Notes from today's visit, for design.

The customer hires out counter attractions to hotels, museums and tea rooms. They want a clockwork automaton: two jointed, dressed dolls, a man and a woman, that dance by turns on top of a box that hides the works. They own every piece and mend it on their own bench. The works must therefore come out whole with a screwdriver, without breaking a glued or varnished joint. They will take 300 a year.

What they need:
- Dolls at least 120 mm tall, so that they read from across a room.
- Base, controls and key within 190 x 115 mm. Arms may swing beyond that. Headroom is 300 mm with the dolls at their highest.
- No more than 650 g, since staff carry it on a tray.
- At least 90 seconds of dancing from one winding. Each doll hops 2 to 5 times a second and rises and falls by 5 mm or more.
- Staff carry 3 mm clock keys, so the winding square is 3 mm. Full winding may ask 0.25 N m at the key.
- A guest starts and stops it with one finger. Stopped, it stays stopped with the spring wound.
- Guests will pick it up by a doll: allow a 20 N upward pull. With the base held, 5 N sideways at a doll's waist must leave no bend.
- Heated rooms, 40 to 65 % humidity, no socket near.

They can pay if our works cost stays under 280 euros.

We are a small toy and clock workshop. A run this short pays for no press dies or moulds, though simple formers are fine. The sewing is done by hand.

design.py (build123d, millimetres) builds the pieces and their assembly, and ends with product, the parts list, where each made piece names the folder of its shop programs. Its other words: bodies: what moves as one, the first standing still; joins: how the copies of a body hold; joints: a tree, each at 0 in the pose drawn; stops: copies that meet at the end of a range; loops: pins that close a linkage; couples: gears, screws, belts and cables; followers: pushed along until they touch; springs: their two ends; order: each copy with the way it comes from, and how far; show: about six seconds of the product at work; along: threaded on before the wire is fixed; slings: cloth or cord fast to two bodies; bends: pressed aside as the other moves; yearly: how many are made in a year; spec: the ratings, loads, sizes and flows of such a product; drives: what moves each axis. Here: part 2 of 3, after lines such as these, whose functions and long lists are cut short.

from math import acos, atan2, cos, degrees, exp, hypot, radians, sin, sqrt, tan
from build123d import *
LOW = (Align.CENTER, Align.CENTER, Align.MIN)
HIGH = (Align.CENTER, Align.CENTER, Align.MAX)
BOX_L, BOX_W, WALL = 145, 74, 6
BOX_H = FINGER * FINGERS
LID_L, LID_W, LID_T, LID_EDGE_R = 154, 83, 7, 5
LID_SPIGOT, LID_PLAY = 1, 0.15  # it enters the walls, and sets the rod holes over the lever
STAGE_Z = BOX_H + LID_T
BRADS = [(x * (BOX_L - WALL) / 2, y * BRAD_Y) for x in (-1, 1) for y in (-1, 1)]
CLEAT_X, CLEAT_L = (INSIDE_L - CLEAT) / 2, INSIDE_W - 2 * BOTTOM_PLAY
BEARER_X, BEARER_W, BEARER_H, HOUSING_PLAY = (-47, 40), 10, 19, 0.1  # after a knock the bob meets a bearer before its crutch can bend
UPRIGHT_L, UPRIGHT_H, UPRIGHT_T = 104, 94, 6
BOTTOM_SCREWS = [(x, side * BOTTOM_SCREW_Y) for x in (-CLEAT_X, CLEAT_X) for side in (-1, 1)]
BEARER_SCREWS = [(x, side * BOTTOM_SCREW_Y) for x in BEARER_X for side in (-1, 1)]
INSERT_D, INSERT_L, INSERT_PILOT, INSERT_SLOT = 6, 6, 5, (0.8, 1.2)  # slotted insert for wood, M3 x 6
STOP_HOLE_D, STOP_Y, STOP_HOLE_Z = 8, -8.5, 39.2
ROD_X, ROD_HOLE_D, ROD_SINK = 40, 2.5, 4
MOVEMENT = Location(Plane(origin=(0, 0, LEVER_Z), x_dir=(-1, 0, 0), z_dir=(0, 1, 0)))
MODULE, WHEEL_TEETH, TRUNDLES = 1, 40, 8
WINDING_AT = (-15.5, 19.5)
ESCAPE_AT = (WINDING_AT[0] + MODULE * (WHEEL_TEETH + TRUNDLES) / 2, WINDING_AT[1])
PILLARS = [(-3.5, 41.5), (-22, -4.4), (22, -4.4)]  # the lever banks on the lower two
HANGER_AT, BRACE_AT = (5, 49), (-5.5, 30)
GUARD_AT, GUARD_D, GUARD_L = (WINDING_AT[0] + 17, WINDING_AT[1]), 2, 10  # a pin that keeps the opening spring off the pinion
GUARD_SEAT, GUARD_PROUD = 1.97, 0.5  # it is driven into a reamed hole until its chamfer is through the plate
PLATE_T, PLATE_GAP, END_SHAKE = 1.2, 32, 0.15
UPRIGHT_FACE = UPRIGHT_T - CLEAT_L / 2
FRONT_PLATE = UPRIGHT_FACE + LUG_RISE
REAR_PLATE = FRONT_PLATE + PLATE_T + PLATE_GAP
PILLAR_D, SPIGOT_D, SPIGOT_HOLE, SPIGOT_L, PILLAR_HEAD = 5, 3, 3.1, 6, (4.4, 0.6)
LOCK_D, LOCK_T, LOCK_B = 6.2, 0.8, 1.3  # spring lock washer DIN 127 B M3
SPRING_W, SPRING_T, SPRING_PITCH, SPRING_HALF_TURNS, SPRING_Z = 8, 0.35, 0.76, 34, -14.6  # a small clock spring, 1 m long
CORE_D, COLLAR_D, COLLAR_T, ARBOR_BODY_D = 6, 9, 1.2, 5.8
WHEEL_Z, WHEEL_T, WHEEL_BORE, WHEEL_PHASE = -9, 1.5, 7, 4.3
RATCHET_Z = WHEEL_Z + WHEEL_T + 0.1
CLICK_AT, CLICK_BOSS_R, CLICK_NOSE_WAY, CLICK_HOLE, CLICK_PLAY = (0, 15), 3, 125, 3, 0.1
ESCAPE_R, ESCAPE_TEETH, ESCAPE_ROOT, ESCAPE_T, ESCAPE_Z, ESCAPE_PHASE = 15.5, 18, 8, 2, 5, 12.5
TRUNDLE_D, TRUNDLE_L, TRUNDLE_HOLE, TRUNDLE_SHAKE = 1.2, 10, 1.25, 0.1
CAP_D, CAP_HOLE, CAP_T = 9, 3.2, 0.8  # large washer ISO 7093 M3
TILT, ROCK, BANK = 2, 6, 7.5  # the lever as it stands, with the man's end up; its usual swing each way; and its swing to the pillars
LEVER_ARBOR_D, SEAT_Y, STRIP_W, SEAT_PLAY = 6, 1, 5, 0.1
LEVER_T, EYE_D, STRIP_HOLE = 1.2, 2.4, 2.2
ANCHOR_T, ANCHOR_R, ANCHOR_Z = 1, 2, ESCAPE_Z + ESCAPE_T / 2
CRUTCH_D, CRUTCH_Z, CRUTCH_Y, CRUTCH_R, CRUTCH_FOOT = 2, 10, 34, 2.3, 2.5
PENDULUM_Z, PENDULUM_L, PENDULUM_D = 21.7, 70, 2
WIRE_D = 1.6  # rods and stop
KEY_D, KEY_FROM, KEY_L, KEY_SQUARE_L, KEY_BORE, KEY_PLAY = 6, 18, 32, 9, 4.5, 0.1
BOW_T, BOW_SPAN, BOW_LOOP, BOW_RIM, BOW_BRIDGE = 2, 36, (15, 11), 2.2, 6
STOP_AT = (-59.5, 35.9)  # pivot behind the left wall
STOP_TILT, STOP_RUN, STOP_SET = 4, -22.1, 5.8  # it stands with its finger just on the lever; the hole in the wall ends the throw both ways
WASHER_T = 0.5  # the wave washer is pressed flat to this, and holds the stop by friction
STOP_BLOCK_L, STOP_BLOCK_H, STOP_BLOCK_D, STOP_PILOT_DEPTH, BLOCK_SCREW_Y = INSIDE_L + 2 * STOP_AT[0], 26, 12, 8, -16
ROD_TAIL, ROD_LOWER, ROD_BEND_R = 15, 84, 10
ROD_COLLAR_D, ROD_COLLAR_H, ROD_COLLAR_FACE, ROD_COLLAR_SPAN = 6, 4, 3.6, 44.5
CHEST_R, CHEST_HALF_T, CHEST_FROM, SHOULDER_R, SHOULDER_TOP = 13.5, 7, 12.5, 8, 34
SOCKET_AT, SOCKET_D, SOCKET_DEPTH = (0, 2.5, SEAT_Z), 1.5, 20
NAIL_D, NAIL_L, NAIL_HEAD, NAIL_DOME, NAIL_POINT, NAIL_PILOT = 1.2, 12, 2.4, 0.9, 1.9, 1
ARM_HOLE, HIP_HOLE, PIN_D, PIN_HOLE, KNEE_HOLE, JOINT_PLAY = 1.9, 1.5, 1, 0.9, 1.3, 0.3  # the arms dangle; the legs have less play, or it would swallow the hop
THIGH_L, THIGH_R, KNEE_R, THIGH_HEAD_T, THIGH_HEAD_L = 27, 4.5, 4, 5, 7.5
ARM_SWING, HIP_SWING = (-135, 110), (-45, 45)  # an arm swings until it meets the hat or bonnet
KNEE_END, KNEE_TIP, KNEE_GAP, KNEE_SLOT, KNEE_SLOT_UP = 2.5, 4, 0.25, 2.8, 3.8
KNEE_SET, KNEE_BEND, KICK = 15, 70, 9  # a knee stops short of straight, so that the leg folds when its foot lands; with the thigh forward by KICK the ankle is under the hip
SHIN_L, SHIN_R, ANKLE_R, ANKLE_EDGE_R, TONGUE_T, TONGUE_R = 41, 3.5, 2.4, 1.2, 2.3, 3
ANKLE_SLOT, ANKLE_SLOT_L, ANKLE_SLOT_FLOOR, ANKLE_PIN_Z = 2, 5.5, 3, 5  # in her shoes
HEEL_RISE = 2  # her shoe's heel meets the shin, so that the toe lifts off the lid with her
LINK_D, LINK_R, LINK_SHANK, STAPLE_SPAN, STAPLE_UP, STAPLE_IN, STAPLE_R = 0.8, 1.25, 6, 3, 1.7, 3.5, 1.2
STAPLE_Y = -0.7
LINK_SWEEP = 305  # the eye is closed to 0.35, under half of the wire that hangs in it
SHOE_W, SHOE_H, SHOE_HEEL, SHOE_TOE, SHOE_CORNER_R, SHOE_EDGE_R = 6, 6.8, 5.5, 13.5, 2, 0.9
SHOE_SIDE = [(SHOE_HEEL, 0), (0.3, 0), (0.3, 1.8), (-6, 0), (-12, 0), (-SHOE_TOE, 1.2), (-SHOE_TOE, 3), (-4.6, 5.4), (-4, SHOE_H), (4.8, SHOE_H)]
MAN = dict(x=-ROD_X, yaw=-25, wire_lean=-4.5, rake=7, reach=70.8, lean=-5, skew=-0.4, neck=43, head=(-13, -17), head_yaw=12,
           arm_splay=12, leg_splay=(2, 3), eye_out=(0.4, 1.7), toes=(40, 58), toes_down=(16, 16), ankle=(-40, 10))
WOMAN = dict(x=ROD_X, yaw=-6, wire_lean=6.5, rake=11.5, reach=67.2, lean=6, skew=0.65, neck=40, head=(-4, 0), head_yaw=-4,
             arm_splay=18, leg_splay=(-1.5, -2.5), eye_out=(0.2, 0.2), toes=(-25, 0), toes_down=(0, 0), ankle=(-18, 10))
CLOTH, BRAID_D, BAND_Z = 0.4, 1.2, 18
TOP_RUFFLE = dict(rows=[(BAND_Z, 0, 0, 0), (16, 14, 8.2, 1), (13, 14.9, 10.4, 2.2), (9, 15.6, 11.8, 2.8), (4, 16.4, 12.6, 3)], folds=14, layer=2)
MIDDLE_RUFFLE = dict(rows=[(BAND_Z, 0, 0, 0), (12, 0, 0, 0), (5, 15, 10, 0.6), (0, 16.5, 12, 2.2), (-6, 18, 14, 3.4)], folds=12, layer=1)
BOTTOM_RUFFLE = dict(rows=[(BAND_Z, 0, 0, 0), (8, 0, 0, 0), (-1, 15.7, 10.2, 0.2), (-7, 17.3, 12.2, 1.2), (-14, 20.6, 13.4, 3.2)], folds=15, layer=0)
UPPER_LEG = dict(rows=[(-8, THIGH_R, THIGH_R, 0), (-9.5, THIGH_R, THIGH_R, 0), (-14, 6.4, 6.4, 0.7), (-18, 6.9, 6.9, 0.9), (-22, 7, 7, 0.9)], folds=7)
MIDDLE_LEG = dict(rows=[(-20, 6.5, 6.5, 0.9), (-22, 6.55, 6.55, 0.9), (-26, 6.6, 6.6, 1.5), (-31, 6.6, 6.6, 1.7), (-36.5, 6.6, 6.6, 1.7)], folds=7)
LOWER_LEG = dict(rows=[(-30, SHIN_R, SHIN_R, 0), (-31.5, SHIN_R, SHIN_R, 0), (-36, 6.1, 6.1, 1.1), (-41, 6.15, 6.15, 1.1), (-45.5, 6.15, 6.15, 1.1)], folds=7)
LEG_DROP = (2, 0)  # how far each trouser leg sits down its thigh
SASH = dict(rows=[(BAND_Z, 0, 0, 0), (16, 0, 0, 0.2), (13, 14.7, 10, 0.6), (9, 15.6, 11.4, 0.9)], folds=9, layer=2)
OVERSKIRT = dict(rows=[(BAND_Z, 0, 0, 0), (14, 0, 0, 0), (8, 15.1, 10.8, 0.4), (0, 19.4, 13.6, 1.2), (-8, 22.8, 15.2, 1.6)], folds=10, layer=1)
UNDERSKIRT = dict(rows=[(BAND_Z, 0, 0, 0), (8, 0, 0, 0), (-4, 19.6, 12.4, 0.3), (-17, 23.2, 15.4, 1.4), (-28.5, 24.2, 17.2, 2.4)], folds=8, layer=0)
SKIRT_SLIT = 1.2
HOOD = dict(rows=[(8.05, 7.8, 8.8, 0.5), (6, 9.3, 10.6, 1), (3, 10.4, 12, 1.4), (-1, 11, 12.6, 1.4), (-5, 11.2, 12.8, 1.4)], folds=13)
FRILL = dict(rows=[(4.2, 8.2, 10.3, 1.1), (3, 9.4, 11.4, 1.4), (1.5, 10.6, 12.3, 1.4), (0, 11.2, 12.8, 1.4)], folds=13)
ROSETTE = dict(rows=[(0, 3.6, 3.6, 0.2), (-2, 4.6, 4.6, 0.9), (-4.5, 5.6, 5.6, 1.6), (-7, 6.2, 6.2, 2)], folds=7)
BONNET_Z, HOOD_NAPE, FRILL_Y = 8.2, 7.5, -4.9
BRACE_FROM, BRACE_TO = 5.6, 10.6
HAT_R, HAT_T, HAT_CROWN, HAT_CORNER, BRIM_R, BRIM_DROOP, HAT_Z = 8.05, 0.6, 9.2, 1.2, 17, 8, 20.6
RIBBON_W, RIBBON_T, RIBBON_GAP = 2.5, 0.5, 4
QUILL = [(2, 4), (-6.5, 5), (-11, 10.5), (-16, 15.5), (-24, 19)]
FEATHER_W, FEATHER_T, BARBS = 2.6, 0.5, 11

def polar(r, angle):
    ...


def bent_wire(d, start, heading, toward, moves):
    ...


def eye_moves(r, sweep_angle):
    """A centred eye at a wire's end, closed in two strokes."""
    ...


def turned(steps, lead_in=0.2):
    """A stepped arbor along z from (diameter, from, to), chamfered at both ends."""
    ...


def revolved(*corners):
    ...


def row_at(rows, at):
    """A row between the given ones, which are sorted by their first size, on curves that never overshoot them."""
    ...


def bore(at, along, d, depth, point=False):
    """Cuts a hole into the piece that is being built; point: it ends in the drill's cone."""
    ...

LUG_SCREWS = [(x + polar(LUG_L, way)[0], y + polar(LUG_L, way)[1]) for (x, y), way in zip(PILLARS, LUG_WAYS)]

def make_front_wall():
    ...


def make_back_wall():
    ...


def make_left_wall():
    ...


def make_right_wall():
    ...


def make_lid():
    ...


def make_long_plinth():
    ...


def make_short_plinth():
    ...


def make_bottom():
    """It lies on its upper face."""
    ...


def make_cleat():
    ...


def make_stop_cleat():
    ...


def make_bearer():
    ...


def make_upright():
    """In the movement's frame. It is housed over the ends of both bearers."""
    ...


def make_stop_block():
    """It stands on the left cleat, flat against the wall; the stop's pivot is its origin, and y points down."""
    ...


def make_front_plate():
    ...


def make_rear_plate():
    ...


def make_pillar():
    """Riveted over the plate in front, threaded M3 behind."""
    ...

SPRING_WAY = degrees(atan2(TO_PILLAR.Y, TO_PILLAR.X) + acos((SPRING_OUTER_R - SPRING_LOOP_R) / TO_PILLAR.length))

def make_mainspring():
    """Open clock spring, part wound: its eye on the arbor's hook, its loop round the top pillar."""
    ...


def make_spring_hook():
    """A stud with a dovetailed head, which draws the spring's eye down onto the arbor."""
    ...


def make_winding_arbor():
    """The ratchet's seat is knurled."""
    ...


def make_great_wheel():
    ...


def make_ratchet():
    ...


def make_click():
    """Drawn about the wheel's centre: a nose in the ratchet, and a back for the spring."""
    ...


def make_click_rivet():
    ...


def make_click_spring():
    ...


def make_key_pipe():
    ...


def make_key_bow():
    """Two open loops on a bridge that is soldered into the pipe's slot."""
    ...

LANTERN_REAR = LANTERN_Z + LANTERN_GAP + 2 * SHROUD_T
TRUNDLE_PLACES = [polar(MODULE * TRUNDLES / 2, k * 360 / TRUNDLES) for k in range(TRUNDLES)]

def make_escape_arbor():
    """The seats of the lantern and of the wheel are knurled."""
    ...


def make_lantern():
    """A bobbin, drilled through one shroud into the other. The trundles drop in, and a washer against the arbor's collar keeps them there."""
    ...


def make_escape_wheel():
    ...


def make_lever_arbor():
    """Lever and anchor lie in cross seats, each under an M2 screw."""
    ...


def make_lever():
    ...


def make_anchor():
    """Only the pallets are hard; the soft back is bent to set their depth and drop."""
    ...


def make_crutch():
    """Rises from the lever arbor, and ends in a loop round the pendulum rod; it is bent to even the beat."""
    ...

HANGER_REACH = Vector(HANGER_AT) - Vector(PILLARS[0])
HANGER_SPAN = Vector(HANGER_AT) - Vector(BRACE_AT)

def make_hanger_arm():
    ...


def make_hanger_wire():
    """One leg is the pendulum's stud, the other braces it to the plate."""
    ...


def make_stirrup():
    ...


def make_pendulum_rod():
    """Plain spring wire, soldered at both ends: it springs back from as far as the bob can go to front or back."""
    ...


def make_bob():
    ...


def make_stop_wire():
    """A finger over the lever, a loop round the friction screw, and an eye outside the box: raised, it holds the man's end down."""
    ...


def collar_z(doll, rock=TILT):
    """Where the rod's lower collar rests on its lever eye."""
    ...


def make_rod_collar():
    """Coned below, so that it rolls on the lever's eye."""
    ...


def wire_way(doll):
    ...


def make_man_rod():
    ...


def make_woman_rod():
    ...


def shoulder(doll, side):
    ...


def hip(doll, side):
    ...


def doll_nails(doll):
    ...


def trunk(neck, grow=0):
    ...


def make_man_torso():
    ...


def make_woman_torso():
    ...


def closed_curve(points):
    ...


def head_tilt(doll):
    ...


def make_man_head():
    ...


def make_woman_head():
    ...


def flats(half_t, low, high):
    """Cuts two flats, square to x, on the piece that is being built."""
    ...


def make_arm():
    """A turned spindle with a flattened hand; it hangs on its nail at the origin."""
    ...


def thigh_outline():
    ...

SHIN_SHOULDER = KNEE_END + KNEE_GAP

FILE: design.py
SHIN_CORNER = Vector(sqrt(SHIN_R**2 - (KNEE_SLOT / 2) ** 2), SHIN_SHOULDER)  # the corner of the shin's shoulder that meets the thigh
KNEE_LASH = degrees(acos(KNEE_END / SHIN_CORNER.length) - atan2(SHIN_CORNER.X, SHIN_CORNER.Y))
KNEE_FACES = (KNEE_SET + KNEE_LASH, KNEE_BEND - KNEE_LASH)


def make_thigh():
    """Forked at the knee. Its slanted end stops the shin short of straight, its bevel behind stops it bent."""
    front, back = (Vector(polar(KNEE_END, slant - 90)) for slant in KNEE_FACES)
    with BuildPart() as thigh:
        revolve(thigh_outline(), Axis.Z)
        flats(THIGH_HEAD_T / 2, -THIGH_HEAD_L, 2 * THIGH_R)
        with BuildSketch(Plane(origin=(0, 0, -THIGH_L), x_dir=(0, 1, 0), z_dir=(1, 0, 0))):
            with BuildLine():
                RadiusArc(front, back, -KNEE_END)
                near, far = front - Vector(polar(2 * KNEE_R, KNEE_FACES[0])), back + Vector(polar(2 * KNEE_R, KNEE_FACES[1]))
                Polyline(back, far, (far.X, near.Y), near, front)
            make_face()
        extrude(amount=2 * KNEE_R, both=True, mode=Mode.SUBTRACT)
        with Locations((0, 0, KNEE_SLOT_UP - THIGH_L)):
            Box(KNEE_SLOT, 4 * KNEE_R, 10, align=HIGH, mode=Mode.SUBTRACT)
        bore((-5, 0, 0), (1, 0, 0), HIP_HOLE, 10)
        bore((-5, 0, -THIGH_L), (1, 0, 0), PIN_HOLE, 10)
    return thigh.part


def shin_outline():
    with BuildSketch(Plane.XZ) as half:
        with BuildLine():
            RadiusArc((0, TONGUE_R), (TONGUE_R, 0), TONGUE_R)
            Polyline((TONGUE_R, 0), (SHIN_R, -SHIN_SHOULDER), (SHIN_R, -8), (ANKLE_R, -SHIN_L), (0, -SHIN_L), (0, TONGUE_R))
        make_face()
        fillet(half.vertices().group_by(Axis.Y)[0].sort_by(Axis.X)[-1], ANKLE_EDGE_R)
    return half.sketch


def make_shin():
    """Tongued for the knee; the ankle's wire eye is glued into its end, turned the way the toes point."""
    with BuildPart() as leg:
        revolve(shin_outline(), Axis.Z)
        flats(TONGUE_T / 2, -SHIN_SHOULDER, 2 * TONGUE_R)
        bore((-5, 0, 0), (1, 0, 0), KNEE_HOLE, 10)
        bore((0, 0, -SHIN_L), (0, 0, 1), LINK_D + 0.05, LINK_SHANK + 0.5)
    return leg.part


def shoe_side(rise=0):
    heel = [(0, SHOE_H), (SHOE_SIDE[-1][0], SHOE_H + rise)] if rise else SHOE_SIDE[-1:]
    with BuildSketch() as side:
        Polygon(*(SHOE_SIDE[:-1] + heel)[::-1], align=None)
        fillet([v for v in side.vertices() if v.Y > 1], SHOE_EDGE_R)
    return side.sketch


def shoe(rise=0):
    """Heeled shoe on z = 0, its toe toward -y and the ankle over the origin."""
    with BuildPart() as last:
        with BuildSketch(Plane.YZ):
            add(shoe_side(rise))
        extrude(amount=SHOE_W, both=True)
        with BuildSketch():
            with Locations((0, (SHOE_HEEL - SHOE_TOE) / 2)):
                RectangleRounded(SHOE_W, SHOE_HEEL + SHOE_TOE - 0.2, SHOE_CORNER_R)
        extrude(amount=2 * SHOE_H, both=True, mode=Mode.INTERSECT)
    return last.part


def make_man_shoe():
    with BuildPart() as boot:
        add(shoe())
        for side in (-1, 1):
            bore((side * STAPLE_SPAN / 2, STAPLE_Y, SHOE_H), (0, 0, -1), LINK_D + 0.05, STAPLE_IN + 0.3)
    return boot.part


def make_woman_shoe():
    with BuildPart() as boot:
        add(shoe(HEEL_RISE))
        with BuildSketch(Plane.XY.offset(ANKLE_SLOT_FLOOR)):
            SlotOverall(ANKLE_SLOT_L, ANKLE_SLOT, rotation=90)
        extrude(amount=SHOE_H, mode=Mode.SUBTRACT)
        bore((-SHOE_W, 0, ANKLE_PIN_Z), (1, 0, 0), PIN_HOLE, 2 * SHOE_W)
    return boot.part


ANKLE_EYE = dict(d=LINK_D, start=(0, 0, LINK_SHANK), heading=(0, 0, -1), toward=(0, 1, 0), moves=[("FEED", LINK_SHANK), *eye_moves(LINK_R, LINK_SWEEP)])
EYE_FLOOR = 2 * LINK_R * sin(radians(60)) + LINK_R - LINK_D / 2 - 0.05  # from the eye's neck down to what hangs in it
STAPLE = dict(d=LINK_D, start=(-STAPLE_SPAN / 2, 0, -STAPLE_UP - STAPLE_IN), heading=(0, 0, 1), toward=(1, 0, 0),
              moves=[("FEED", STAPLE_UP + STAPLE_IN - STAPLE_R), ("BEND", 90, STAPLE_R), ("FEED", STAPLE_SPAN - 2 * STAPLE_R), ("BEND", 90, STAPLE_R), ("FEED", STAPLE_UP + STAPLE_IN - STAPLE_R)])


def make_ankle_eye():
    return bent_wire(**ANKLE_EYE)


def make_shoe_staple():
    return bent_wire(**STAPLE)


# ================================================================ clothes
def fold_radius(garment, z, angle):
    """How far the inner face of a gathered garment lies from its axis, at a height and an angle from its right side."""
    _, wide, deep, gather = row_at([(at, wide or CHEST_R, deep or CHEST_HALF_T, gather) for at, wide, deep, gather in garment["rows"][::-1]], z)
    c, s = abs(cos(radians(angle))), abs(sin(radians(angle)))
    r = wide * deep / hypot(deep * c, wide * s)
    if "layer" in garment:  # it lies on the chest, hangs fuller than an ellipse, and the arms press its sides flat
        under = garment["layer"] * CLOTH
        r = max(r * (1 + 0.2 * (c * s) ** 2), min(CHEST_R + under, (CHEST_HALF_T + under) / max(s, 0.01)))
        gather *= 0.25 + 0.75 * s**2
    wave = sin(radians(garment["folds"] * angle + 50 * sin(radians(3 * angle + 25 * garment["folds"]))))
    return r + gather * (1 + wave) / 2


def fold_point(garment, z, angle, out=0, steepest=2):
    """A point on the garment's inner face, or on a face so far out from it."""
    r = fold_radius(garment, z, angle)
    down = (fold_radius(garment, z - 0.3, angle) - fold_radius(garment, z + 0.3, angle)) / 0.6
    along = (fold_radius(garment, z, angle + 3) - fold_radius(garment, z, angle - 3)) / (r * radians(6))
    return (*polar(r + out * min(sqrt(1 + down**2 + along**2), steepest), angle), z)


def former(garment, top, hem, out=0):
    """The solid within the garment's inner face, or within a face so far out from it."""
    with BuildPart() as block:
        loft([Face(closed_curve([fold_point(garment, top + (hem - top) * i / 15, 4 * k, out, 1.5) for k in range(90)])) for i in range(16)])
    return block.part


def gathered(garment, closed=False):
    """A ring of cloth in folds, between an inner and an outer loft; closed: with a flat top."""
    top, hem = garment["rows"][0][0], garment["rows"][-1][0]
    outer, inner = (block.faces().sort_by(Axis.Z) for block in (former(garment, top + CLOTH * closed, hem, CLOTH), former(garment, top, hem)))
    hem_edge, top_edge = (Face(outer[end].outer_wire(), [inner[end].outer_wire()]) if end == 0 or not closed else None for end in (0, -1))
    with BuildPart() as cloth:
        add(Solid(Shell([outer[1], inner[1], hem_edge, *([outer[-1], inner[-1]] if closed else [top_edge])])).fix())
    return cloth.part


def skirt_panel(garment):
    """Half of a skirt; the two halves leave it open in front and behind."""
    with BuildPart() as panel:
        add(gathered(garment))
        split(bisect_by=Plane.YZ.offset(SKIRT_SLIT / 2))
    return panel.part


def make_top_ruffle():
    return gathered(TOP_RUFFLE)


def make_middle_ruffle():
    return gathered(MIDDLE_RUFFLE)


def make_bottom_ruffle():
    return gathered(BOTTOM_RUFFLE)


def make_upper_leg_band():
    return gathered(UPPER_LEG)


def make_middle_leg_band():
    return gathered(MIDDLE_LEG)


def make_lower_leg_band():
    return gathered(LOWER_LEG)


def make_sash():
    return gathered(SASH)


def make_overskirt():
    return skirt_panel(OVERSKIRT)


def make_underskirt():
    return skirt_panel(UNDERSKIRT)


def make_bonnet():
    """A hood, its crown toward +z, open at the nape (+y) for the neck."""
    with BuildPart() as hood:
        add(gathered(HOOD, closed=True))
        split(bisect_by=Plane.XZ.offset(-HOOD_NAPE), keep=Keep.TOP)
    return hood.part


def make_bonnet_frill():
    return gathered(FRILL)


def make_bonnet_rosette():
    return gathered(ROSETTE, closed=True)


def make_brace():
    """A strap over the right shoulder, from the waistband in front to the waistband behind."""
    with BuildPart() as strap:
        add(trunk(MAN["neck"], CLOTH))
        add(trunk(MAN["neck"]), mode=Mode.SUBTRACT)
        with Locations((BRACE_FROM, 0, BAND_Z)):
            Box(BRACE_TO - BRACE_FROM, 4 * CHEST_R, 30, align=(Align.MIN, Align.CENTER, Align.MIN), mode=Mode.INTERSECT)
    return strap.part


def braid(points):
    with BuildPart() as cord:
        path = Edge.make_spline([Vector(p) for p in points])
        with BuildSketch(Plane(origin=path @ 0, z_dir=path % 0)):
            Circle(BRAID_D / 2)
        sweep(path=Wire([path]))
    return cord.part


def hem_braid(garment, start=93, end=447):
    """Braid sewn on just above a hem."""
    return braid([fold_point(garment, garment["rows"][-1][0] + BRAID_D, start + (end - start) * k / 60, CLOTH + BRAID_D / 2) for k in range(61)])


def make_ruffle_braid():
    return hem_braid(MIDDLE_RUFFLE)


def make_upper_leg_braid():
    return hem_braid(UPPER_LEG)


def make_lower_leg_braid():
    return hem_braid(LOWER_LEG)


def make_sash_braid():
    return hem_braid(SASH)


def make_skirt_braid():
    return hem_braid(UNDERSKIRT, -86, 86)


def make_brace_braid():
    """It follows the strap's inner edge."""
    x, lift = BRACE_FROM + BRAID_D / 2, CLOTH + BRAID_D / 2
    half = [(CHEST_HALF_T + lift, BAND_Z), (CHEST_HALF_T + lift, SHOULDER_TOP), (CHEST_HALF_T / 2, SHOULDER_TOP + lift)]
    with BuildPart() as cord:
        with BuildLine() as path:
            FilletPolyline(*[(x, side * y, z) for side in (-1, 1) for y, z in half[::-side]], radius=1)
        with BuildSketch(Plane.XY.offset(BAND_Z)):
            with Locations((x, -CHEST_HALF_T - lift)):
                Circle(BRAID_D / 2)
        sweep(path=path.wire())
    return cord.part


def make_sash_bow():
    """Two loops of braid on the front of the sash."""
    loop = [(3, 14.2), (14, 15.6), (28, 16), (40, 15.2), (43, 13.6), (37, 12.3), (24, 12.2), (12, 13), (5, 12.6)]
    return braid([fold_point(SASH, z, 270 + side * angle, CLOTH + BRAID_D / 2) for side in (-1, 1) for angle, z in loop[::side]])


def hat_profile():
    """The inside of the hat, from the middle of its crown to the edge of the brim."""
    with BuildLine() as inside:
        FilletPolyline((0, 0), (HAT_R, 0), (HAT_R, HAT_CROWN), (BRIM_R, HAT_CROWN + (BRIM_R - HAT_R) * tan(radians(BRIM_DROOP))), radius=HAT_CORNER)
    return inside.wire()


def make_hat():
    """Spun, its crown down; the brim is thick enough to be tumbled blunt."""
    inside = hat_profile()
    with BuildPart() as hat:
        with BuildSketch(Plane.XZ):
            with BuildLine():
                add(inside)
                offset(amount=HAT_T, side=Side.RIGHT)
            make_face()
        revolve(axis=Axis.Z)
    return hat.part


RIBBON_R = HAT_R + HAT_T + 0.02


def make_hat_band():
    with BuildPart() as band:
        with BuildSketch(Plane.XZ):
            with Locations((RIBBON_R, 0)):
                Rectangle(RIBBON_T, RIBBON_W, align=(Align.MIN, Align.MIN))
        revolve(axis=Axis.Z, revolution_arc=360 - RIBBON_GAP)
    return band.part


def make_feather():
    """A dyed hackle feather, with barbs along the outer three quarters of its quill."""
    quill = Edge.make_spline([Vector(p) for p in QUILL])
    edges = []
    for side in (1, -1):
        points = [quill @ t + (quill % t).rotate(Axis.Z, 90) * (side * 0.6) for t in (0, 0.15, 0.25)]
        for k in range(BARBS):
            t, wide = 0.3 + 0.68 * k / BARBS, FEATHER_W * sin(radians(35 + 130 * k / BARBS))
            across = (quill % t).rotate(Axis.Z, 90) * side
            points += [quill @ t + across * (0.5 * wide), quill @ t + across * wide + quill % t * 2.6]
        edges.append(points)
    with BuildPart() as feather:
        with BuildSketch():
            Polygon(*edges[1], quill @ 1 + quill % 1 * 4, *edges[0][::-1], align=None)
        extrude(amount=FEATHER_T, dir=(0, 0, 1))
    return feather.part


# ================================================================ standard parts
def make_nail():
    with BuildPart() as pin:
        with BuildSketch(Plane.XZ):
            with BuildLine():
                Polyline((0, NAIL_DOME), (0, -NAIL_L), (0.05, -NAIL_L), (NAIL_D / 2, NAIL_POINT - NAIL_L), (NAIL_D / 2, 0), (NAIL_HEAD / 2, 0))
                TangentArc((0, NAIL_DOME), (NAIL_HEAD / 2, 0), tangent=(1, 0))
            make_face()
        revolve(axis=Axis.Z)
    return pin.part


def make_brad():
    return revolved((0, -15), (0.05, -15), (0.5, -13.4), (0.5, -1.1), (0.75, -0.5), (0.75, 0), (0, 0))


def make_wood_screw(d=2.5, length=16):
    return revolved((0, -length), (0.1, -length), (d / 2, 1.2 * d - length), (d / 2, -d / 2), (d, 0), (0, 0))


def shank(d, length, tip_d, tip_l):
    return revolved((0, -length), (tip_d / 2, -length), (d / 2, tip_l - length), (d / 2, 0), (0, 0))


def make_block_screw():
    return make_wood_screw(length=20)


def make_lever_screw():
    with BuildPart() as screw:
        add(shank(2, 5, 1.5, 0.25))
        add(revolved((0, 0), (2, 0), (2, 0.8), (1.3, 1.6), (0, 1.6)))
        with Locations((0, 0, 1.6)):
            for way in (0, 90):
                Box(2, 0.5, 1, rotation=(0, 0, way), align=HIGH, mode=Mode.SUBTRACT)
    return screw.part


def make_lug_screw():
    with BuildPart() as screw:
        add(shank(3, 6, 2.3, 0.35))
        add(revolved((0, 0), (2.75, 0), (2.75, 2.7), (2.5, 3), (0, 3)))
        with BuildSketch(Plane.XY.offset(3)):
            RegularPolygon(1.25, 6, major_radius=False)
        extrude(amount=-1.6, mode=Mode.SUBTRACT)
    return screw.part


def make_stop_screw():
    """It sets the stop's friction, on the bench."""
    with BuildPart() as screw:
        add(shank(3, 8, 2.3, 0.35))
        add(nut(0, 5.5, 2))
    return screw.part


def make_insert():
    with BuildPart() as insert:
        add(turned([(INSERT_D, -INSERT_L, 0)], 0.5))
        Hole(SPIGOT_D / 2)
        Box(2 * INSERT_D, *INSERT_SLOT, align=HIGH, mode=Mode.SUBTRACT)
    return insert.part


def nut(d, flats_apart, high):
    with BuildPart() as hexagon:
        add(revolved((d / 2, 0), (flats_apart / 2, 0), (0.58 * flats_apart, 0.15 * high), (0.58 * flats_apart, 0.85 * high), (flats_apart / 2, high), (d / 2, high)))
        with BuildSketch():
            RegularPolygon(flats_apart / 2, 6, major_radius=False)
        extrude(amount=high, mode=Mode.INTERSECT)
    return hexagon.part


def make_pillar_nut():
    return nut(SPIGOT_D, 5.5, 2.4)


def make_washer(hole=3.2, d=7, t=WASHER_T):
    return revolved((hole / 2, 0), (d / 2, 0), (d / 2, t), (hole / 2, t))


def make_lantern_cap():
    return make_washer(CAP_HOLE, CAP_D, CAP_T)


def make_lever_washer():
    return make_washer(2.2, 5)


def make_lock_washer():
    with BuildPart() as ring:
        Cylinder(LOCK_D / 2, LOCK_T, align=LOW)
        Hole(LOCK_D / 2 - LOCK_B)
        with Locations(Location((LOCK_D / 2, 0, LOCK_T / 2), (30, 0, 0))):
            Box(LOCK_D / 2, 0.25, 4 * LOCK_T, mode=Mode.SUBTRACT)
    return ring.part


def dowel(d, length):
    return turned([(d, 0, length)], d / 10)


# ================================================================ places
def on_plate(at, z=0, turn=0):
    return MOVEMENT * Pos(at[0], at[1], z) * Rot(0, 0, turn)


def way_of(vector):
    return degrees(atan2(vector.Y, vector.X))


def rod_place(doll):
    return Pos(doll["x"], 0, collar_z(doll) - ROD_TAIL) * Rot(0, 0, way_of(wire_way(doll)))


def doll_place(doll):
    mouth = rod_place(doll).position + Vector(0, 0, ROD_LOWER) + wire_way(doll) * doll["reach"]
    return Pos(mouth) * Rot(0, 0, doll["yaw"]) * Rot(0, doll["lean"], 0) * Pos(-Vector(SOCKET_AT))


def head_place(doll):
    return doll_place(doll) * Pos(0, 0, doll["neck"]) * Rot(0, 0, doll["head_yaw"])


def knee_place(doll, side):
    return doll_place(doll) * hip(doll, side) * Pos(0, 0, -THIGH_L)


def shin_place(doll, side):
    return knee_place(doll, side) * Rot(KNEE_SET, 0, 0)


def eye_place(doll, side):
    return shin_place(doll, side) * Pos(0, 0, -SHIN_L - doll["eye_out"][side > 0]) * Rot(0, 0, doll["toes"][side > 0])


def ankle_place(doll, side):
    """A shoe hangs in its eye; toes_down counts from the lid."""
    hung = eye_place(doll, side) * Pos(0, 0, (LINK_D if doll is MAN else PIN_D) / 2 - EYE_FLOOR)
    return Pos(hung.position) * Rot(0, 0, doll["yaw"] + doll["toes"][side > 0]) * Rot(doll["toes_down"][side > 0], 0, 0)


def shoe_place(doll, side):
    return ankle_place(doll, side) * (Pos(0, -STAPLE_Y, -STAPLE_UP - SHOE_H) if doll is MAN else Pos(0, 0, -ANKLE_PIN_Z))


def trouser_leg(side, tier):
    """The upper band lies on the thigh and the lower on the shin; the middle one slants from one to the other."""
    drop, (top, hem) = LEG_DROP[side > 0], (UPPER_LEG["rows"][-1][0] + 1, MIDDLE_LEG["rows"][-1][0])
    hinge_z, bend = {"upper": (0, 0), "middle": (top - drop, KNEE_SET * (hem - drop + THIGH_L) / (hem - top)), "lower": (-THIGH_L, KNEE_SET)}[tier]
    return doll_place(MAN) * hip(MAN, side) * Pos(0, 0, hinge_z) * Rot(bend, 0, 0) * Pos(0, 0, -hinge_z - drop)


def cross_pin(place, length):
    return place * Pos(-length / 2, 0, 0) * Rot(0, 90, 0)


def crutch_pin(rock):
    return Vector(HANGER_AT[0], CRUTCH_Y).rotate(Axis.Z, rock)


def pendulum_swing(rock):
    return way_of(crutch_pin(rock) - Vector(HANGER_AT)) + 90


SIDES = (-1, 1)
ROCKER = on_plate((0, 0), 0, TILT)
SCREW_SEATS = [ROCKER * Pos(0, SEAT_Y + t, z) * Rot(-90, 0, 0) for t, z in ((LEVER_T, 0), (ANCHOR_T, ANCHOR_Z))]
NUT_SEATS = [on_plate(at, REAR_PLATE + PLATE_T * (2 if at is PILLARS[0] else 1)) for at in PILLARS]
WINDER = on_plate(WINDING_AT, 0, SPRING_WAY)
GREAT_WHEEL = on_plate(WINDING_AT, 0, WHEEL_PHASE)
PENDULUM = on_plate(HANGER_AT, PENDULUM_Z, pendulum_swing(TILT))
STOP = Pos(STOP_AT[0], STOP_Y, STOP_AT[1])
STOP_STACK = STOP * Rot(-90, 0, 0)
STOP_SEAT = STOP_STACK * Pos(0, 0, -WIRE_D / 2 - WASHER_T)
HAT = head_place(MAN) * head_tilt(MAN) * Pos(0, 0, HAT_Z)
BONNET = head_place(WOMAN) * head_tilt(WOMAN) * Pos(0, 0, BONNET_Z)

if __name__ == "__main__":
    long_plinth, short_plinth, bearer, pillar, rod_collar = make_long_plinth(), make_short_plinth(), make_bearer(), make_pillar(), make_rod_collar()
    arm, thigh, shin, man_shoe, woman_shoe = make_arm(), make_thigh(), make_shin(), make_man_shoe(), make_woman_shoe()
    eye, staple, brace, brace_braid = make_ankle_eye(), make_shoe_staple(), make_brace(), make_brace_braid()
    upper_band, middle_band, lower_band = make_upper_leg_band(), make_middle_leg_band(), make_lower_leg_band()
    upper_braid, lower_braid = make_upper_leg_braid(), make_lower_leg_braid()
    overskirt, underskirt, skirt_braid = make_overskirt(), make_underskirt(), make_skirt_braid()
    limb_nail, brad, wood_screw, lug_screw, lever_screw = make_nail(), make_brad(), make_wood_screw(), make_lug_screw(), make_lever_screw()
    insert, pillar_nut, washer, lock_washer, lever_washer = make_insert(), make_pillar_nut(), make_washer(), make_lock_washer(), make_lever_washer()
    trundle, knee_pin, ankle_pin = dowel(TRUNDLE_D, TRUNDLE_L), dowel(PIN_D, 2 * KNEE_R), dowel(PIN_D, SHOE_W)
    man, woman, dolls = doll_place(MAN), doll_place(WOMAN), (MAN, WOMAN)
    assembly = Compound(children=[
        Location(Plane((0, -BOX_W / 2, 0), (-1, 0, 0), (0, 1, 0))) * make_front_wall(),  # Front wall-1
        Location(Plane((0, BOX_W / 2, 0), (1, 0, 0), (0, -1, 0))) * make_back_wall(),  # Back wall-1
        Location(Plane((-BOX_L / 2, 0, 0), (0, 1, 0), (1, 0, 0))) * make_left_wall(),  # Left wall-1
        Location(Plane((BOX_L / 2, 0, 0), (0, -1, 0), (-1, 0, 0))) * make_right_wall(),  # Right wall-1
        Location((0, 0, BOX_H)) * make_lid(),  # Lid-1
        *[Location((x, y, STAGE_Z)) * brad for x, y in BRADS],  # Brad
        *[Location((0, side * BOX_W / 2, 0), 90 - 90 * side) * long_plinth for side in SIDES],  # Long plinth
        *[Location((side * BOX_L / 2, 0, 0), -90 * side) * short_plinth for side in SIDES],  # Short plinth
        Location((-CLEAT_X, 0, WALL)) * make_stop_cleat(),  # Stop cleat-1
        Location((CLEAT_X, 0, WALL)) * make_cleat(),  # Cleat-1
        Location((0, 0, 0), (180, 0, 0)) * make_bottom(),  # Bottom-1
        *[Location((x, y, 0.1), (180, 0, 0)) * wood_screw for x, y in BOTTOM_SCREWS + BEARER_SCREWS],  # Bottom screw
        *[Location((x, 0, WALL)) * bearer for x in BEARER_X],  # Bearer
        on_plate((0, 0), UPRIGHT_FACE - UPRIGHT_T) * make_upright(),  # Upright-1
        *[place * insert for place in (*[on_plate(at, UPRIGHT_FACE) for at in LUG_SCREWS], STOP_SEAT)],  # Insert
        *[on_plate(at, UPRIGHT_FACE + PLATE_T + LOCK_T) * lug_screw for at in LUG_SCREWS],  # Lug screw
        on_plate((0, 0), FRONT_PLATE) * make_front_plate(),  # Front plate-1
        on_plate((0, 0), REAR_PLATE) * make_rear_plate(),  # Rear plate-1
        *[on_plate(at, FRONT_PLATE + PLATE_T) * pillar for at in PILLARS],  # Pillar
        on_plate(GUARD_AT, FRONT_PLATE - GUARD_PROUD) * dowel(GUARD_D, GUARD_L),  # Guard pin-1
        *[place * lock_washer for place in (*NUT_SEATS, *[on_plate(at, UPRIGHT_FACE + PLATE_T) for at in LUG_SCREWS])],  # Lock washer
        *[place * Pos(0, 0, LOCK_T) * pillar_nut for place in NUT_SEATS],  # Pillar nut
        WINDER * Pos(0, 0, SPRING_Z) * make_mainspring(),  # Mainspring-1
        WINDER * make_winding_arbor(),  # Winding arbor-1
        WINDER * Pos(0, -CORE_D / 2, SPRING_Z) * Rot(90, 0, 0) * make_spring_hook(),  # Spring hook-1
        GREAT_WHEEL * Pos(0, 0, RATCHET_Z) * Rot(0, 0, CLICK_NOSE_WAY) * make_ratchet(),  # Ratchet-1
        GREAT_WHEEL * Pos(0, 0, WHEEL_Z) * make_great_wheel(),  # Great wheel-1
        GREAT_WHEEL * Pos(0, 0, RATCHET_Z) * make_click(),  # Click-1
        GREAT_WHEEL * Pos(*CLICK_AT, WHEEL_Z + WHEEL_T) * make_click_rivet(),  # Click rivet-1
        GREAT_WHEEL * Pos(0, 0, WHEEL_Z) * make_click_spring(),  # Click spring-1
        WINDER * Pos(0, 0, KEY_FROM) * make_key_pipe(),  # Key pipe-1
        WINDER * Pos(0, BOW_T / 2, KEY_FROM + KEY_L - BOW_BRIDGE / 2) * Rot(90, 0, 0) * make_key_bow(),  # Key bow-1
        on_plate(ESCAPE_AT) * make_escape_arbor(),  # Escape arbor-1
        on_plate(ESCAPE_AT, LANTERN_REAR) * make_lantern(),  # Lantern-1
        *[on_plate(ESCAPE_AT) * Pos(*at, LANTERN_REAR - TRUNDLE_SHAKE / 2 - TRUNDLE_L) * trundle for at in TRUNDLE_PLACES],  # Trundle
        on_plate(ESCAPE_AT, LANTERN_REAR) * make_lantern_cap(),  # Lantern cap-1
        on_plate(ESCAPE_AT, ESCAPE_Z, ESCAPE_PHASE) * make_escape_wheel(),  # Escape wheel-1
        ROCKER * make_lever_arbor(),  # Lever arbor-1
        ROCKER * Pos(0, SEAT_Y, 0) * Rot(-90, 0, 0) * make_lever(),  # Lever-1
        ROCKER * Pos(0, 0, ANCHOR_Z) * make_anchor(),  # Anchor-1
        *[place * lever_washer for place in SCREW_SEATS],  # Lever washer
        *[place * Pos(0, 0, WASHER_T) * lever_screw for place in SCREW_SEATS],  # Lever screw
        ROCKER * Pos(0, 0, CRUTCH_Z) * make_crutch(),  # Crutch-1
        on_plate(PILLARS[0], REAR_PLATE + PLATE_T, way_of(HANGER_REACH)) * make_hanger_arm(),  # Hanger arm-1
        on_plate(BRACE_AT, REAR_PLATE, way_of(HANGER_SPAN)) * make_hanger_wire(),  # Hanger wire-1
        PENDULUM * Rot(0, 90, 0) * make_stirrup(),  # Stirrup-1

        PENDULUM * make_pendulum_rod(),  # Pendulum rod-1
        PENDULUM * Pos(0, -PENDULUM_L, 0) * make_bob(),  # Bob-1
        STOP_SEAT * make_stop_block(),  # Stop block-1
        Location((-CLEAT_X, BLOCK_SCREW_Y, WALL + 0.1), (180, 0, 0)) * make_block_screw(),  # Block screw-1
        STOP * Rot(0, STOP_TILT, 0) * make_stop_wire(),  # Stop wire-1
        *[place * washer for place in (STOP_SEAT, STOP_STACK * Pos(0, 0, WIRE_D / 2))],  # Stop washer
        STOP_STACK * Pos(0, 0, WIRE_D / 2 + WASHER_T) * make_washer(),  # Wave washer-1
        STOP_STACK * Pos(0, 0, WIRE_D / 2 + 2 * WASHER_T) * make_stop_screw(),  # Stop screw-1
        rod_place(MAN) * make_man_rod(),  # Man rod-1
        rod_place(WOMAN) * make_woman_rod(),  # Woman rod-1
        *[Location((doll["x"], 0, collar_z(doll) + z)) * rod_collar for doll in dolls for z in (0, ROD_COLLAR_SPAN)],  # Rod collar
        man * make_man_torso(),  # Man torso-1
        woman * make_woman_torso(),  # Woman torso-1
        head_place(MAN) * make_man_head(),  # Man head-1
        head_place(WOMAN) * make_woman_head(),  # Woman head-1
        *[doll_place(doll) * place * limb_nail for doll in dolls for place in doll_nails(doll)],  # Limb nail
        *[doll_place(doll) * shoulder(doll, side) * arm for doll in dolls for side in SIDES],  # Arm
        *[doll_place(doll) * hip(doll, side) * thigh for doll in dolls for side in SIDES],  # Thigh
        *[cross_pin(knee_place(doll, side), 2 * KNEE_R) * knee_pin for doll in dolls for side in SIDES],  # Knee pin
        *[shin_place(doll, side) * shin for doll in dolls for side in SIDES],  # Shin
        *[eye_place(doll, side) * eye for doll in dolls for side in SIDES],  # Ankle eye
        *[ankle_place(MAN, side) * staple for side in SIDES],  # Shoe staple
        *[shoe_place(MAN, side) * man_shoe for side in SIDES],  # Man shoe
        *[cross_pin(ankle_place(WOMAN, side), SHOE_W) * ankle_pin for side in SIDES],  # Ankle pin
        *[shoe_place(WOMAN, side) * woman_shoe for side in SIDES],  # Woman shoe
        *[doll_place(doll) * Rot(0, 0, way) * brace for doll in dolls for way in (180, 0)],  # Brace
        *[doll_place(doll) * Rot(0, 0, way) * brace_braid for doll in dolls for way in (180, 0)],  # Brace braid
        man * make_bottom_ruffle(),  # Bottom ruffle-1
        man * make_middle_ruffle(),  # Middle ruffle-1
        man * make_ruffle_braid(),  # Ruffle braid-1
        man * make_top_ruffle(),  # Top ruffle-1
        *[trouser_leg(side, "upper") * upper_band for side in SIDES],  # Upper leg band
        *[trouser_leg(side, "middle") * middle_band for side in SIDES],  # Middle leg band
        *[trouser_leg(side, "lower") * lower_band for side in SIDES],  # Lower leg band
        *[trouser_leg(side, "upper") * upper_braid for side in SIDES],  # Upper leg braid
        *[trouser_leg(side, "lower") * lower_braid for side in SIDES],  # Lower leg braid
        HAT * Rot(180, 0, 0) * make_hat(),  # Hat-1
        HAT * Pos(0, 0, HAT_CORNER - HAT_CROWN) * Rot(0, 0, 60) * make_hat_band(),  # Hat band-1
        HAT * Pos(0, RIBBON_R + RIBBON_T + FEATHER_T, -HAT_CROWN - 1.5) * Rot(90, 0, 0) * make_feather(),  # Feather-1
        *[woman * Rot(0, 0, way) * underskirt for way in (180, 0)],  # Underskirt
        *[woman * Rot(0, 0, way) * skirt_braid for way in (180, 0)],  # Skirt braid
        *[woman * Rot(0, 0, way) * overskirt for way in (180, 0)],  # Overskirt
        woman * make_sash(),  # Sash-1
        woman * make_sash_braid(),  # Sash braid-1
        woman * make_sash_bow(),  # Sash bow-1
        BONNET * Rot(-90, 0, 0) * make_bonnet(),  # Bonnet-1
        BONNET * Pos(0, FRILL_Y, 0) * Rot(90, 0, 0) * make_bonnet_frill(),  # Bonnet frill-1
        BONNET * Pos(-3, HOOD["rows"][0][0] + 2 * CLOTH, -3) * Rot(90, 0, 0) * make_bonnet_rosette(),  # Bonnet rosette-1
    ])

# ================================================================ product
def made(name, material, finish, **more):
    return {name: {"folder": name.lower().replace(" ", "_"), "material": material, "finish": finish, **more}}


def bought(name, sold_as, **more):
    return {name: {"bought": sold_as, **more}}


def copies(name, *numbers):
    return [f"{name}-{n}" for n in numbers]


def spot(place):
    return [round(v, 3) for v in place.position]


def along(place, *way):
    """A direction of that place's own, in the product's frame."""
    return [round(v, 5) for v in (place * Pos(*way)).position - place.position]


def hinge(name, on, place, way=(0, 0, 1), **more):
    return {"name": name, "type": "hinge", "on": on, "moves": name, "at": spot(place), "axis": along(place, *way), **more}


def put(what, way=None, travel=40, **more):
    return {"put": what if isinstance(what, list) else [what], **({"from": list(way), "travel": travel} if way else {}), **more}


def through_lid(doll):
    """A rod's way out: tilted by half its bend, down to the bend, on along its upper end, and out through the open bottom."""
    hole, up, way = Vector(doll["x"], 0, STAGE_Z - (LID_T + LID_SPIGOT) / 2), Vector(0, 0, 1), wire_way(doll)
    about, half = Axis(hole, way.cross(up)), way.get_angle(up) / 2
    lower, upper = (v.rotate(Axis((0, 0, 0), about.direction), half) for v in (up, way))
    moves = (lower * (hole.Z - rod_place(doll).position.Z - ROD_LOWER), upper * -BOX_H, up * -BOX_H)
    return {"turn": {"at": list(hole), "axis": list(about.direction), "angle": half}, "path": [list(move) for move in moves]}


def group(name, *steps):
    return {"group": name, "steps": list(steps)}


def outside_thread(d, pitch, start, end):
    return {"male": True, "d": d, "pitch": pitch, "from": list(start), "to": list(end)}


def inside_thread(d, pitch, start, end):
    return {**outside_thread(d, pitch, start, end), "male": False}


CREAM, TAN, DARK, BLACK = "#e3cda4 fabric", "#cf9f66 fabric", "#23171a fabric", "#1d1d1d paint"
PIECES = {}
for entry in [
    *[made(name, "mahogany", "mahogany") for name in ("Front wall", "Back wall", "Left wall", "Right wall", "Lid", "Long plinth", "Short plinth", "Bottom")],
    *[made(name, "pine", "pine") for name in ("Cleat", "Stop cleat", "Bearer")],
    *[made(name, "plywood", "plywood") for name in ("Upright", "Stop block")],
    *[made(name, "brass C260", "brass") for name in ("Front plate", "Rear plate", "Great wheel", "Ratchet", "Escape wheel", "Hanger arm", "Stirrup", "Key bow")],
    made("Pillar", "brass C260", "brass", set=True),
    *[made(name, "brass C360", "brass") for name in ("Lantern", "Bob", "Rod collar", "Key pipe")],
    *[made(name, "steel C45", "steel") for name in ("Winding arbor", "Spring hook", "Escape arbor", "Click", "Lever", "Crutch")],
    made("Anchor", "case-hardening steel 16MnCr5", "steel"),
    *[made(name, "mild steel S235", "steel") for name in ("Lever arbor", "Hanger wire")],
    made("Click rivet", "mild steel S235", "steel", set=True),
    made("Pendulum rod", "spring steel", "steel"),
    *[made(name, "steel C45", "blackened steel") for name in ("Ankle eye", "Stop wire")],
    made("Shoe staple", "mild steel S235", "blackened steel"),
    *[made(name, "spring steel", "blackened steel") for name in ("Man rod", "Woman rod")],
    made("Click spring", "phosphor bronze", "bronze", flexible=True),
    *[made(name, "maple", BLACK) for name in ("Man torso", "Woman torso", "Man head", "Woman head", "Arm", "Thigh", "Shin", "Man shoe", "Woman shoe")],
    *[made(name, "fabric", CREAM) for name in ("Top ruffle", "Middle leg band", "Overskirt", "Bonnet", "Bonnet frill", "Bonnet rosette")],
    *[made(name, "fabric", DARK) for name in ("Middle ruffle", "Upper leg band", "Lower leg band", "Brace", "Sash", "Underskirt")],
    made("Bottom ruffle", "fabric", TAN),
    made("Hat", "aluminium 1050-H14", "#b03a3a paint"),
    made("Hat band", "fabric", "#d8b060 fabric"),
    *[bought(name, f"cotton braid 1.2 mm, cut to {length} mm", material="fabric", finish="#ecc596 fabric", grams=length / 1000) for name, length in (
        ("Ruffle braid", 140), ("Upper leg braid", 55), ("Lower leg braid", 50), ("Brace braid", 48), ("Sash braid", 100), ("Sash bow", 42), ("Skirt braid", 72))],
    bought("Feather", "dyed hackle feather 35 mm", material="felt", finish="#e4e6b8 fabric", grams=0.02),
    bought("Mainspring", "loop-end clock mainspring 8 x 0.35 x 1000, blued", material="spring steel", finish="blackened steel", grams=23, flexible=True),
    bought("Limb nail", "brass nail 1.2 x 12, round head 2.4", material="brass", finish=BLACK, grams=0.12),
    bought("Lock washer", "spring lock washer M3, DIN 127 B, 3.1 x 6.2 x 0.8", material="zinc steel", finish="zinc steel", grams=0.11),
    bought("Insert", "slotted threaded insert for wood M3 x 6, steel", material="mild steel S235", finish="zinc steel", grams=0.6,
           threads=[inside_thread(SPIGOT_D, 0.5, (0, 0, -INSERT_L), (0, 0, -INSERT_SLOT[1])), outside_thread(INSERT_D, -1.6, (0, 0, 0), (0, 0, -INSERT_L))]),
    bought("Lantern cap", "large or penny washer ISO7093 M3, 9 x 0.8, zinc steel", material="mild steel", finish="zinc steel", grams=0.35),
    bought("Stop screw", "ISO4017 M3x8"),  # with a nylon locking patch, since the stop turns on it
    bought("Brad", "nail 1 x 15, lost head 1.5, steel", material="steel", finish="blackened steel", grams=0.09),
    *[bought(name, standard) for name, standard in (
        ("Bottom screw", "WOOD 2.5x16"), ("Block screw", "WOOD 2.5x20"), ("Lug screw", "ISO4762 M3x6"), ("Lever screw", "ISO7045 M2x5"), ("Lever washer", "DIN137 M2"),
        ("Pillar nut", "ISO4032 M3"), ("Stop washer", "ISO7089 M3"), ("Wave washer", "DIN137 M3"),
        ("Guard pin", "ISO2338 2x10"), ("Trundle", "ISO2338 1.2x10"), ("Knee pin", "ISO2338 1x8"), ("Ankle pin", "ISO2338 1x6"))],
]:
    PIECES |= entry

UP, DOWN, BACK, FRONT, LEFT, RIGHT = (0, 0, 1), (0, 0, -1), (0, 1, 0), (0, -1, 0), (-1, 0, 0), (1, 0, 0)
BODIES = {
    "case": ["Front wall-1"],
    "great wheel": ["Great wheel-1", "Click rivet-1", "Click spring-1"],
    "winding": ["Winding arbor-1", "Spring hook-1", "Ratchet-1"],
    "click": ["Click-1"],
    "key": ["Key pipe-1", "Key bow-1"],
    "escape": ["Escape arbor-1", "Escape wheel-1", "Lantern-1", "Lantern cap-1", *copies("Trundle", *range(1, TRUNDLES + 1))],
    "lever": ["Lever arbor-1", "Lever-1", "Anchor-1", "Crutch-1", *copies("Lever screw", 1, 2), *copies("Lever washer", 1, 2)],
    "pendulum": ["Stirrup-1", "Pendulum rod-1", "Bob-1"],
    "stop": ["Stop wire-1"],
    "man": ["Man rod-1", *copies("Rod collar", 1, 2), "Man torso-1", "Man head-1", *copies("Limb nail", 1, 2, 3, 4), *copies("Brace", 1, 2), *copies("Brace braid", 1, 2),
            "Top ruffle-1", "Middle ruffle-1", "Bottom ruffle-1", "Ruffle braid-1", "Hat-1", "Hat band-1", "Feather-1"],
    "woman": ["Woman rod-1", *copies("Rod collar", 3, 4), "Woman torso-1", "Woman head-1", *copies("Limb nail", 5, 6, 7, 8), *copies("Brace", 3, 4), *copies("Brace braid", 3, 4),
              *copies("Underskirt", 1, 2), *copies("Overskirt", 1, 2), *copies("Skirt braid", 1, 2), "Sash-1", "Sash braid-1", "Sash bow-1", "Bonnet-1", "Bonnet frill-1", "Bonnet rosette-1"],
}
LEVER_RANGE = [-BANK - TILT, BANK - TILT]
RELEASED = {"stop": STOP_RUN}
STROKE = round(2 * ROD_X * tan(radians(ROCK)), 1)


def rod_range(doll):
    """From the banked lever up to the lid."""
    lowest = min(collar_z(doll, side * BANK) for side in SIDES)
    return [round(z - collar_z(doll), 2) for z in (lowest, BOX_H - LID_SPIGOT - ROD_COLLAR_H - ROD_COLLAR_SPAN)]


JOINTS = [
    hinge("great wheel", "case", GREAT_WHEEL),  # it rides on the winding arbor, and the arbor runs in the plates
    hinge("winding", "great wheel", WINDER, range=[0, 1800], holds_by=["Click-1", "Ratchet-1"]),
    hinge("click", "great wheel", GREAT_WHEEL * Pos(*CLICK_AT, RATCHET_Z), range=[-12, 1]),
    {"name": "key", "type": "slide", "on": "winding", "moves": "key", "at": spot(WINDER * Pos(0, 0, KEY_FROM)), "axis": BACK, "range": [0, 25], "loose": True},
    hinge("escape", "case", on_plate(ESCAPE_AT)),
    hinge("lever", "case", ROCKER, range=LEVER_RANGE, holds_by="load", after=RELEASED),
    hinge("pendulum", "case", PENDULUM, range=[round(pendulum_swing(rock) - pendulum_swing(TILT), 1) for rock in (BANK, -BANK)], holds_by="load", after=RELEASED),
    hinge("stop", "case", STOP_STACK, range=[STOP_RUN, STOP_SET], holds_by=["Stop washer-2", "Stop wire-1"], after={"lever": -ROCK - TILT}),
    *[{"name": name, "type": "turn-slide", "on": "case", "moves": name, "at": [doll["x"], 0, STAGE_Z], "axis": UP, "range": {"slide": rod_range(doll)},
       "after": {**RELEASED, "lever": low}} for name, doll, low in zip(("man", "woman"), (MAN, WOMAN), LEVER_RANGE)],
]
JOINS = [
    *[[f"{long} wall-1", f"{end} wall-1", "glue"] for long in ("Front", "Back") for end in ("Left", "Right")],
    *[["Lid-1", f"{side} wall-1", "glue"] for side in ("Front", "Back", "Left", "Right")],
    ["Long plinth-1", "Front wall-1", "glue"], ["Long plinth-2", "Back wall-1", "glue"], ["Short plinth-1", "Left wall-1", "glue"], ["Short plinth-2", "Right wall-1", "glue"],
    ["Stop cleat-1", "Left wall-1", "glue"], ["Cleat-1", "Right wall-1", "glue"], *[["Upright-1", bearer, "glue"] for bearer in copies("Bearer", 1, 2)],
    ["Insert-4", "Stop block-1", "glue"],  # so that the screw's locking patch can't back it out
    *[[pillar, "Front plate-1", "stake"] for pillar in copies("Pillar", 1, 2, 3)],
    ["Hanger wire-1", "Rear plate-1", "solder"], ["Hanger wire-1", "Hanger arm-1", "solder"],  # soft solder, here and below
    ["Spring hook-1", "Winding arbor-1", "press"], ["Ratchet-1", "Winding arbor-1", "press"],
    ["Click rivet-1", "Great wheel-1", "stake"], ["Click spring-1", "Great wheel-1", "solder"], ["Key bow-1", "Key pipe-1", "solder"],
    *[[part, "Escape arbor-1", "press"] for part in ("Lantern-1", "Escape wheel-1")],
    ["Guard pin-1", "Front plate-1", "press"], ["Crutch-1", "Lever arbor-1", "solder"], *[["Pendulum rod-1", end, "solder"] for end in ("Stirrup-1", "Bob-1")],
    ["Hat-1", "Man head-1", "glue"], ["Hat band-1", "Hat-1", "glue"], ["Feather-1", "Hat band-1", "glue"],
    ["Bottom ruffle-1", "Man torso-1", "glue"], ["Middle ruffle-1", "Bottom ruffle-1", "sew"], ["Top ruffle-1", "Middle ruffle-1", "sew"], ["Ruffle braid-1", "Middle ruffle-1", "sew"],
    *[join for n in (1, 2) for join in ([f"Underskirt-{n}", "Woman torso-1", "glue"], [f"Overskirt-{n}", f"Underskirt-{n}", "sew"],
                                        ["Sash-1", f"Overskirt-{n}", "sew"], [f"Skirt braid-{n}", f"Underskirt-{n}", "sew"])],
    ["Sash braid-1", "Sash-1", "sew"], ["Sash bow-1", "Sash-1", "sew"],
    ["Bonnet-1", "Woman head-1", "glue"], ["Bonnet frill-1", "Bonnet-1", "sew"], ["Bonnet rosette-1", "Bonnet-1", "sew"],
]
TROUSERS = ("Upper leg band", "Middle leg band", "Lower leg band", "Upper leg braid", "Lower leg braid")
DOLL_ORDER, STOPS, FOLLOWERS, SLINGS, BENDS = [], [], [], [], [["Click spring-1", "Click-1"]]
for doll, who, first in ((MAN, "Man", 0), (WOMAN, "Woman", 2)):
    body, place, legs, arms = who.lower(), doll_place(doll), [], []
    collars = copies("Rod collar", first + 1, first + 2)
    JOINS += [[f"{who} rod-1", f"{who} torso-1", "press"], [f"{who} head-1", f"{who} torso-1", "glue"], *[[collar, f"{who} rod-1", "solder"] for collar in collars]]
    STOPS += [{"joint": f"{body}.slide", "at": at, "between": [collar, other]} for at, collar, other in zip(rod_range(doll), collars, ("Lever-1", "Lid-1"))]
    FOLLOWERS += [{"joint": f"{body}.slide", "between": [collars[0], "Lever-1"], "toward": -1}]
    for side, hand, n in ((-1, "left", 1), (1, "right", 2)):
        name, k, leg, calf, foot = f"{body} {hand}", first + n, knee_place(doll, side), shin_place(doll, side), ankle_place(doll, side)
        BODIES |= {f"{name} shoulder": [f"Arm-{k}"], f"{name} hip": [f"Thigh-{k}", f"Knee pin-{k}"], f"{name} knee": [f"Shin-{k}", f"Ankle eye-{k}"], f"{name} ankle": [f"{who} shoe-{n}"]}
        JOINTS += [hinge(f"{name} shoulder", body, place * shoulder(doll, side), RIGHT, range=ARM_SWING, slack=True),
                   hinge(f"{name} hip", body, place * hip(doll, side), RIGHT, range=HIP_SWING, holds_by="load"),
                   hinge(f"{name} knee", f"{name} hip", leg, RIGHT, range=[0, KNEE_BEND - KNEE_SET]),
                   hinge(f"{name} ankle", f"{name} knee", foot, RIGHT, range=doll["ankle"], slack=True)]
        STOPS += [{"joint": f"{name} knee", "at": at, "between": [f"Thigh-{k}", f"Shin-{k}"]} for at in (0, KNEE_BEND - KNEE_SET)]
        FOLLOWERS += [{"joint": f"{name} knee", "between": [f"{who} shoe-{n}", "Lid-1"], "toward": -1}]
        JOINS += [[f"Knee pin-{k}", f"Thigh-{k}", "press"], [f"Ankle eye-{k}", f"Shin-{k}", "glue"], [f"Brace-{k}", f"{who} torso-1", "glue"], [f"Brace braid-{k}", f"Brace-{k}", "sew"]]
        steps = [put(f"Thigh-{k}"), put(f"Shin-{k}", along(calf, *DOWN)), put(f"Knee pin-{k}", along(leg, *RIGHT)), put(f"Ankle eye-{k}", along(calf, *DOWN))]
        if doll is MAN:
            upper, middle, lower, upper_trim, lower_trim = (f"{band}-{n}" for band in TROUSERS)
            BODIES[f"{name} hip"] += [upper, upper_trim, middle]
            BODIES[f"{name} knee"] += [lower, lower_trim]
            BODIES[f"{name} ankle"] += [f"Shoe staple-{n}"]
            SLINGS += [[middle, f"{name} hip", f"{name} knee"]]  # it is sewn to the lower band too, across the knee
            JOINS += [[upper, f"Thigh-{k}", "glue"], [middle, upper, "sew"], [lower, f"Shin-{k}", "glue"], [upper_trim, upper, "sew"], [lower_trim, lower, "sew"],
                      [f"Shoe staple-{n}", f"Man shoe-{n}", "glue"]]
            BENDS += [[cloth, limb] for cloth in ("Bottom ruffle-1", "Middle ruffle-1", "Ruffle braid-1") for limb in (f"Thigh-{k}", upper, upper_trim)]
            steps += [put(upper, along(leg, *UP)), put(middle, along(calf, *DOWN), 60), put(lower, along(calf, *DOWN), 60), put([upper_trim, lower_trim], in_place="wound"),
                      put(f"Shoe staple-{n}", in_place="threaded"), put(f"Man shoe-{n}", along(foot, *DOWN))]
        else:
            BODIES[f"{name} ankle"] += [f"Ankle pin-{n}"]
            JOINS += [[f"Ankle pin-{n}", f"Woman shoe-{n}", "press"]]
            BENDS += [[f"{cloth}-{n}", limb] for cloth in ("Underskirt", "Overskirt", "Skirt braid") for limb in (f"Thigh-{k}", f"Shin-{k}", f"Knee pin-{k}")]
            steps += [put(f"Woman shoe-{n}", along(foot, *DOWN)), put(f"Ankle pin-{n}", along(foot, *RIGHT))]
        DOLL_ORDER += [group(f"{name} leg", *steps)]
        legs += [put(f"@{name} leg", along(leg, side, 0, 0)), put(f"Limb nail-{2 * first + 2 + n}", along(leg, side, 0, 0))]
        arms += [put(f"Brace-{k}", along(place, *UP)), put(f"Brace braid-{k}", along(place, *UP)),
                 put(f"Arm-{k}", along(place * shoulder(doll, side), side, 0, 0)), put(f"Limb nail-{2 * first + n}", along(place * shoulder(doll, side), side, 0, 0))]
    if doll is MAN:
        dress = [*[put(f"{tier} ruffle-1", along(place, *UP), 70) for tier in ("Bottom", "Middle", "Top")], put("Ruffle braid-1", in_place="wound")]
        headwear = [put("Hat-1", along(HAT, *UP)), put("Hat band-1", along(HAT, *UP)), put("Feather-1", along(HAT, *BACK))]
    else:
        dress = [*[put(f"{tier}-{n}", along(place, side, 0, 0)) for tier in ("Underskirt", "Overskirt") for side, n in ((-1, 1), (1, 2))],
                 put("Sash-1", along(place, *UP), 60), put(["Sash braid-1", "Sash bow-1", *copies("Skirt braid", 1, 2)], in_place="wound")]
        headwear = [put("Bonnet-1", along(BONNET, *BACK)), put("Bonnet frill-1", along(BONNET, *FRONT)), put("Bonnet rosette-1", along(BONNET, *BACK))]
    DOLL_ORDER += [group(f"{body} wire", put(f"{who} rod-1"), put(collars[1], DOWN, 70), put(collars[0], DOWN)),  # soldered in a jig, from the rod's tail
                   group(f"{body} doll", put(f"{who} torso-1"), *legs, *dress, *arms, put(f"{who} head-1", along(place, *UP)), *headwear)]

ORDER = [
    group("clicked wheel", put("Great wheel-1"), put("Click spring-1", BACK), put("Click-1", BACK), put("Click rivet-1", BACK)),
    # The mainspring comes coiled small in its maker's wire clamp; its inner coil is sprung over the hook.
    group("wound arbor", put("Winding arbor-1"), put("Spring hook-1", along(WINDER, *FRONT)), put("@clicked wheel", BACK, 50), put("Ratchet-1", BACK, 50), put("Mainspring-1", FRONT)),
    group("pinion", put("Lantern-1"), put(copies("Trundle", *range(1, TRUNDLES + 1)), BACK), put("Lantern cap-1", BACK)),
    group("escape staff", put("Escape arbor-1"), put("Escape wheel-1", BACK), put("@pinion", FRONT)),
    group("rocker", put("Lever arbor-1"), put("Crutch-1", along(ROCKER, *BACK)), put(["Lever-1", "Anchor-1"], along(ROCKER, *BACK)),
          put(copies("Lever washer", 1, 2), along(ROCKER, *BACK)), put(copies("Lever screw", 1, 2), along(ROCKER, *BACK))),
    group("hung plate", put("Rear plate-1"), put("Hanger arm-1", BACK), put("Stirrup-1", BACK), put("Hanger wire-1", BACK)),
    group("weighted rod", put("Bob-1"), put("Pendulum rod-1", along(PENDULUM, *BACK))),
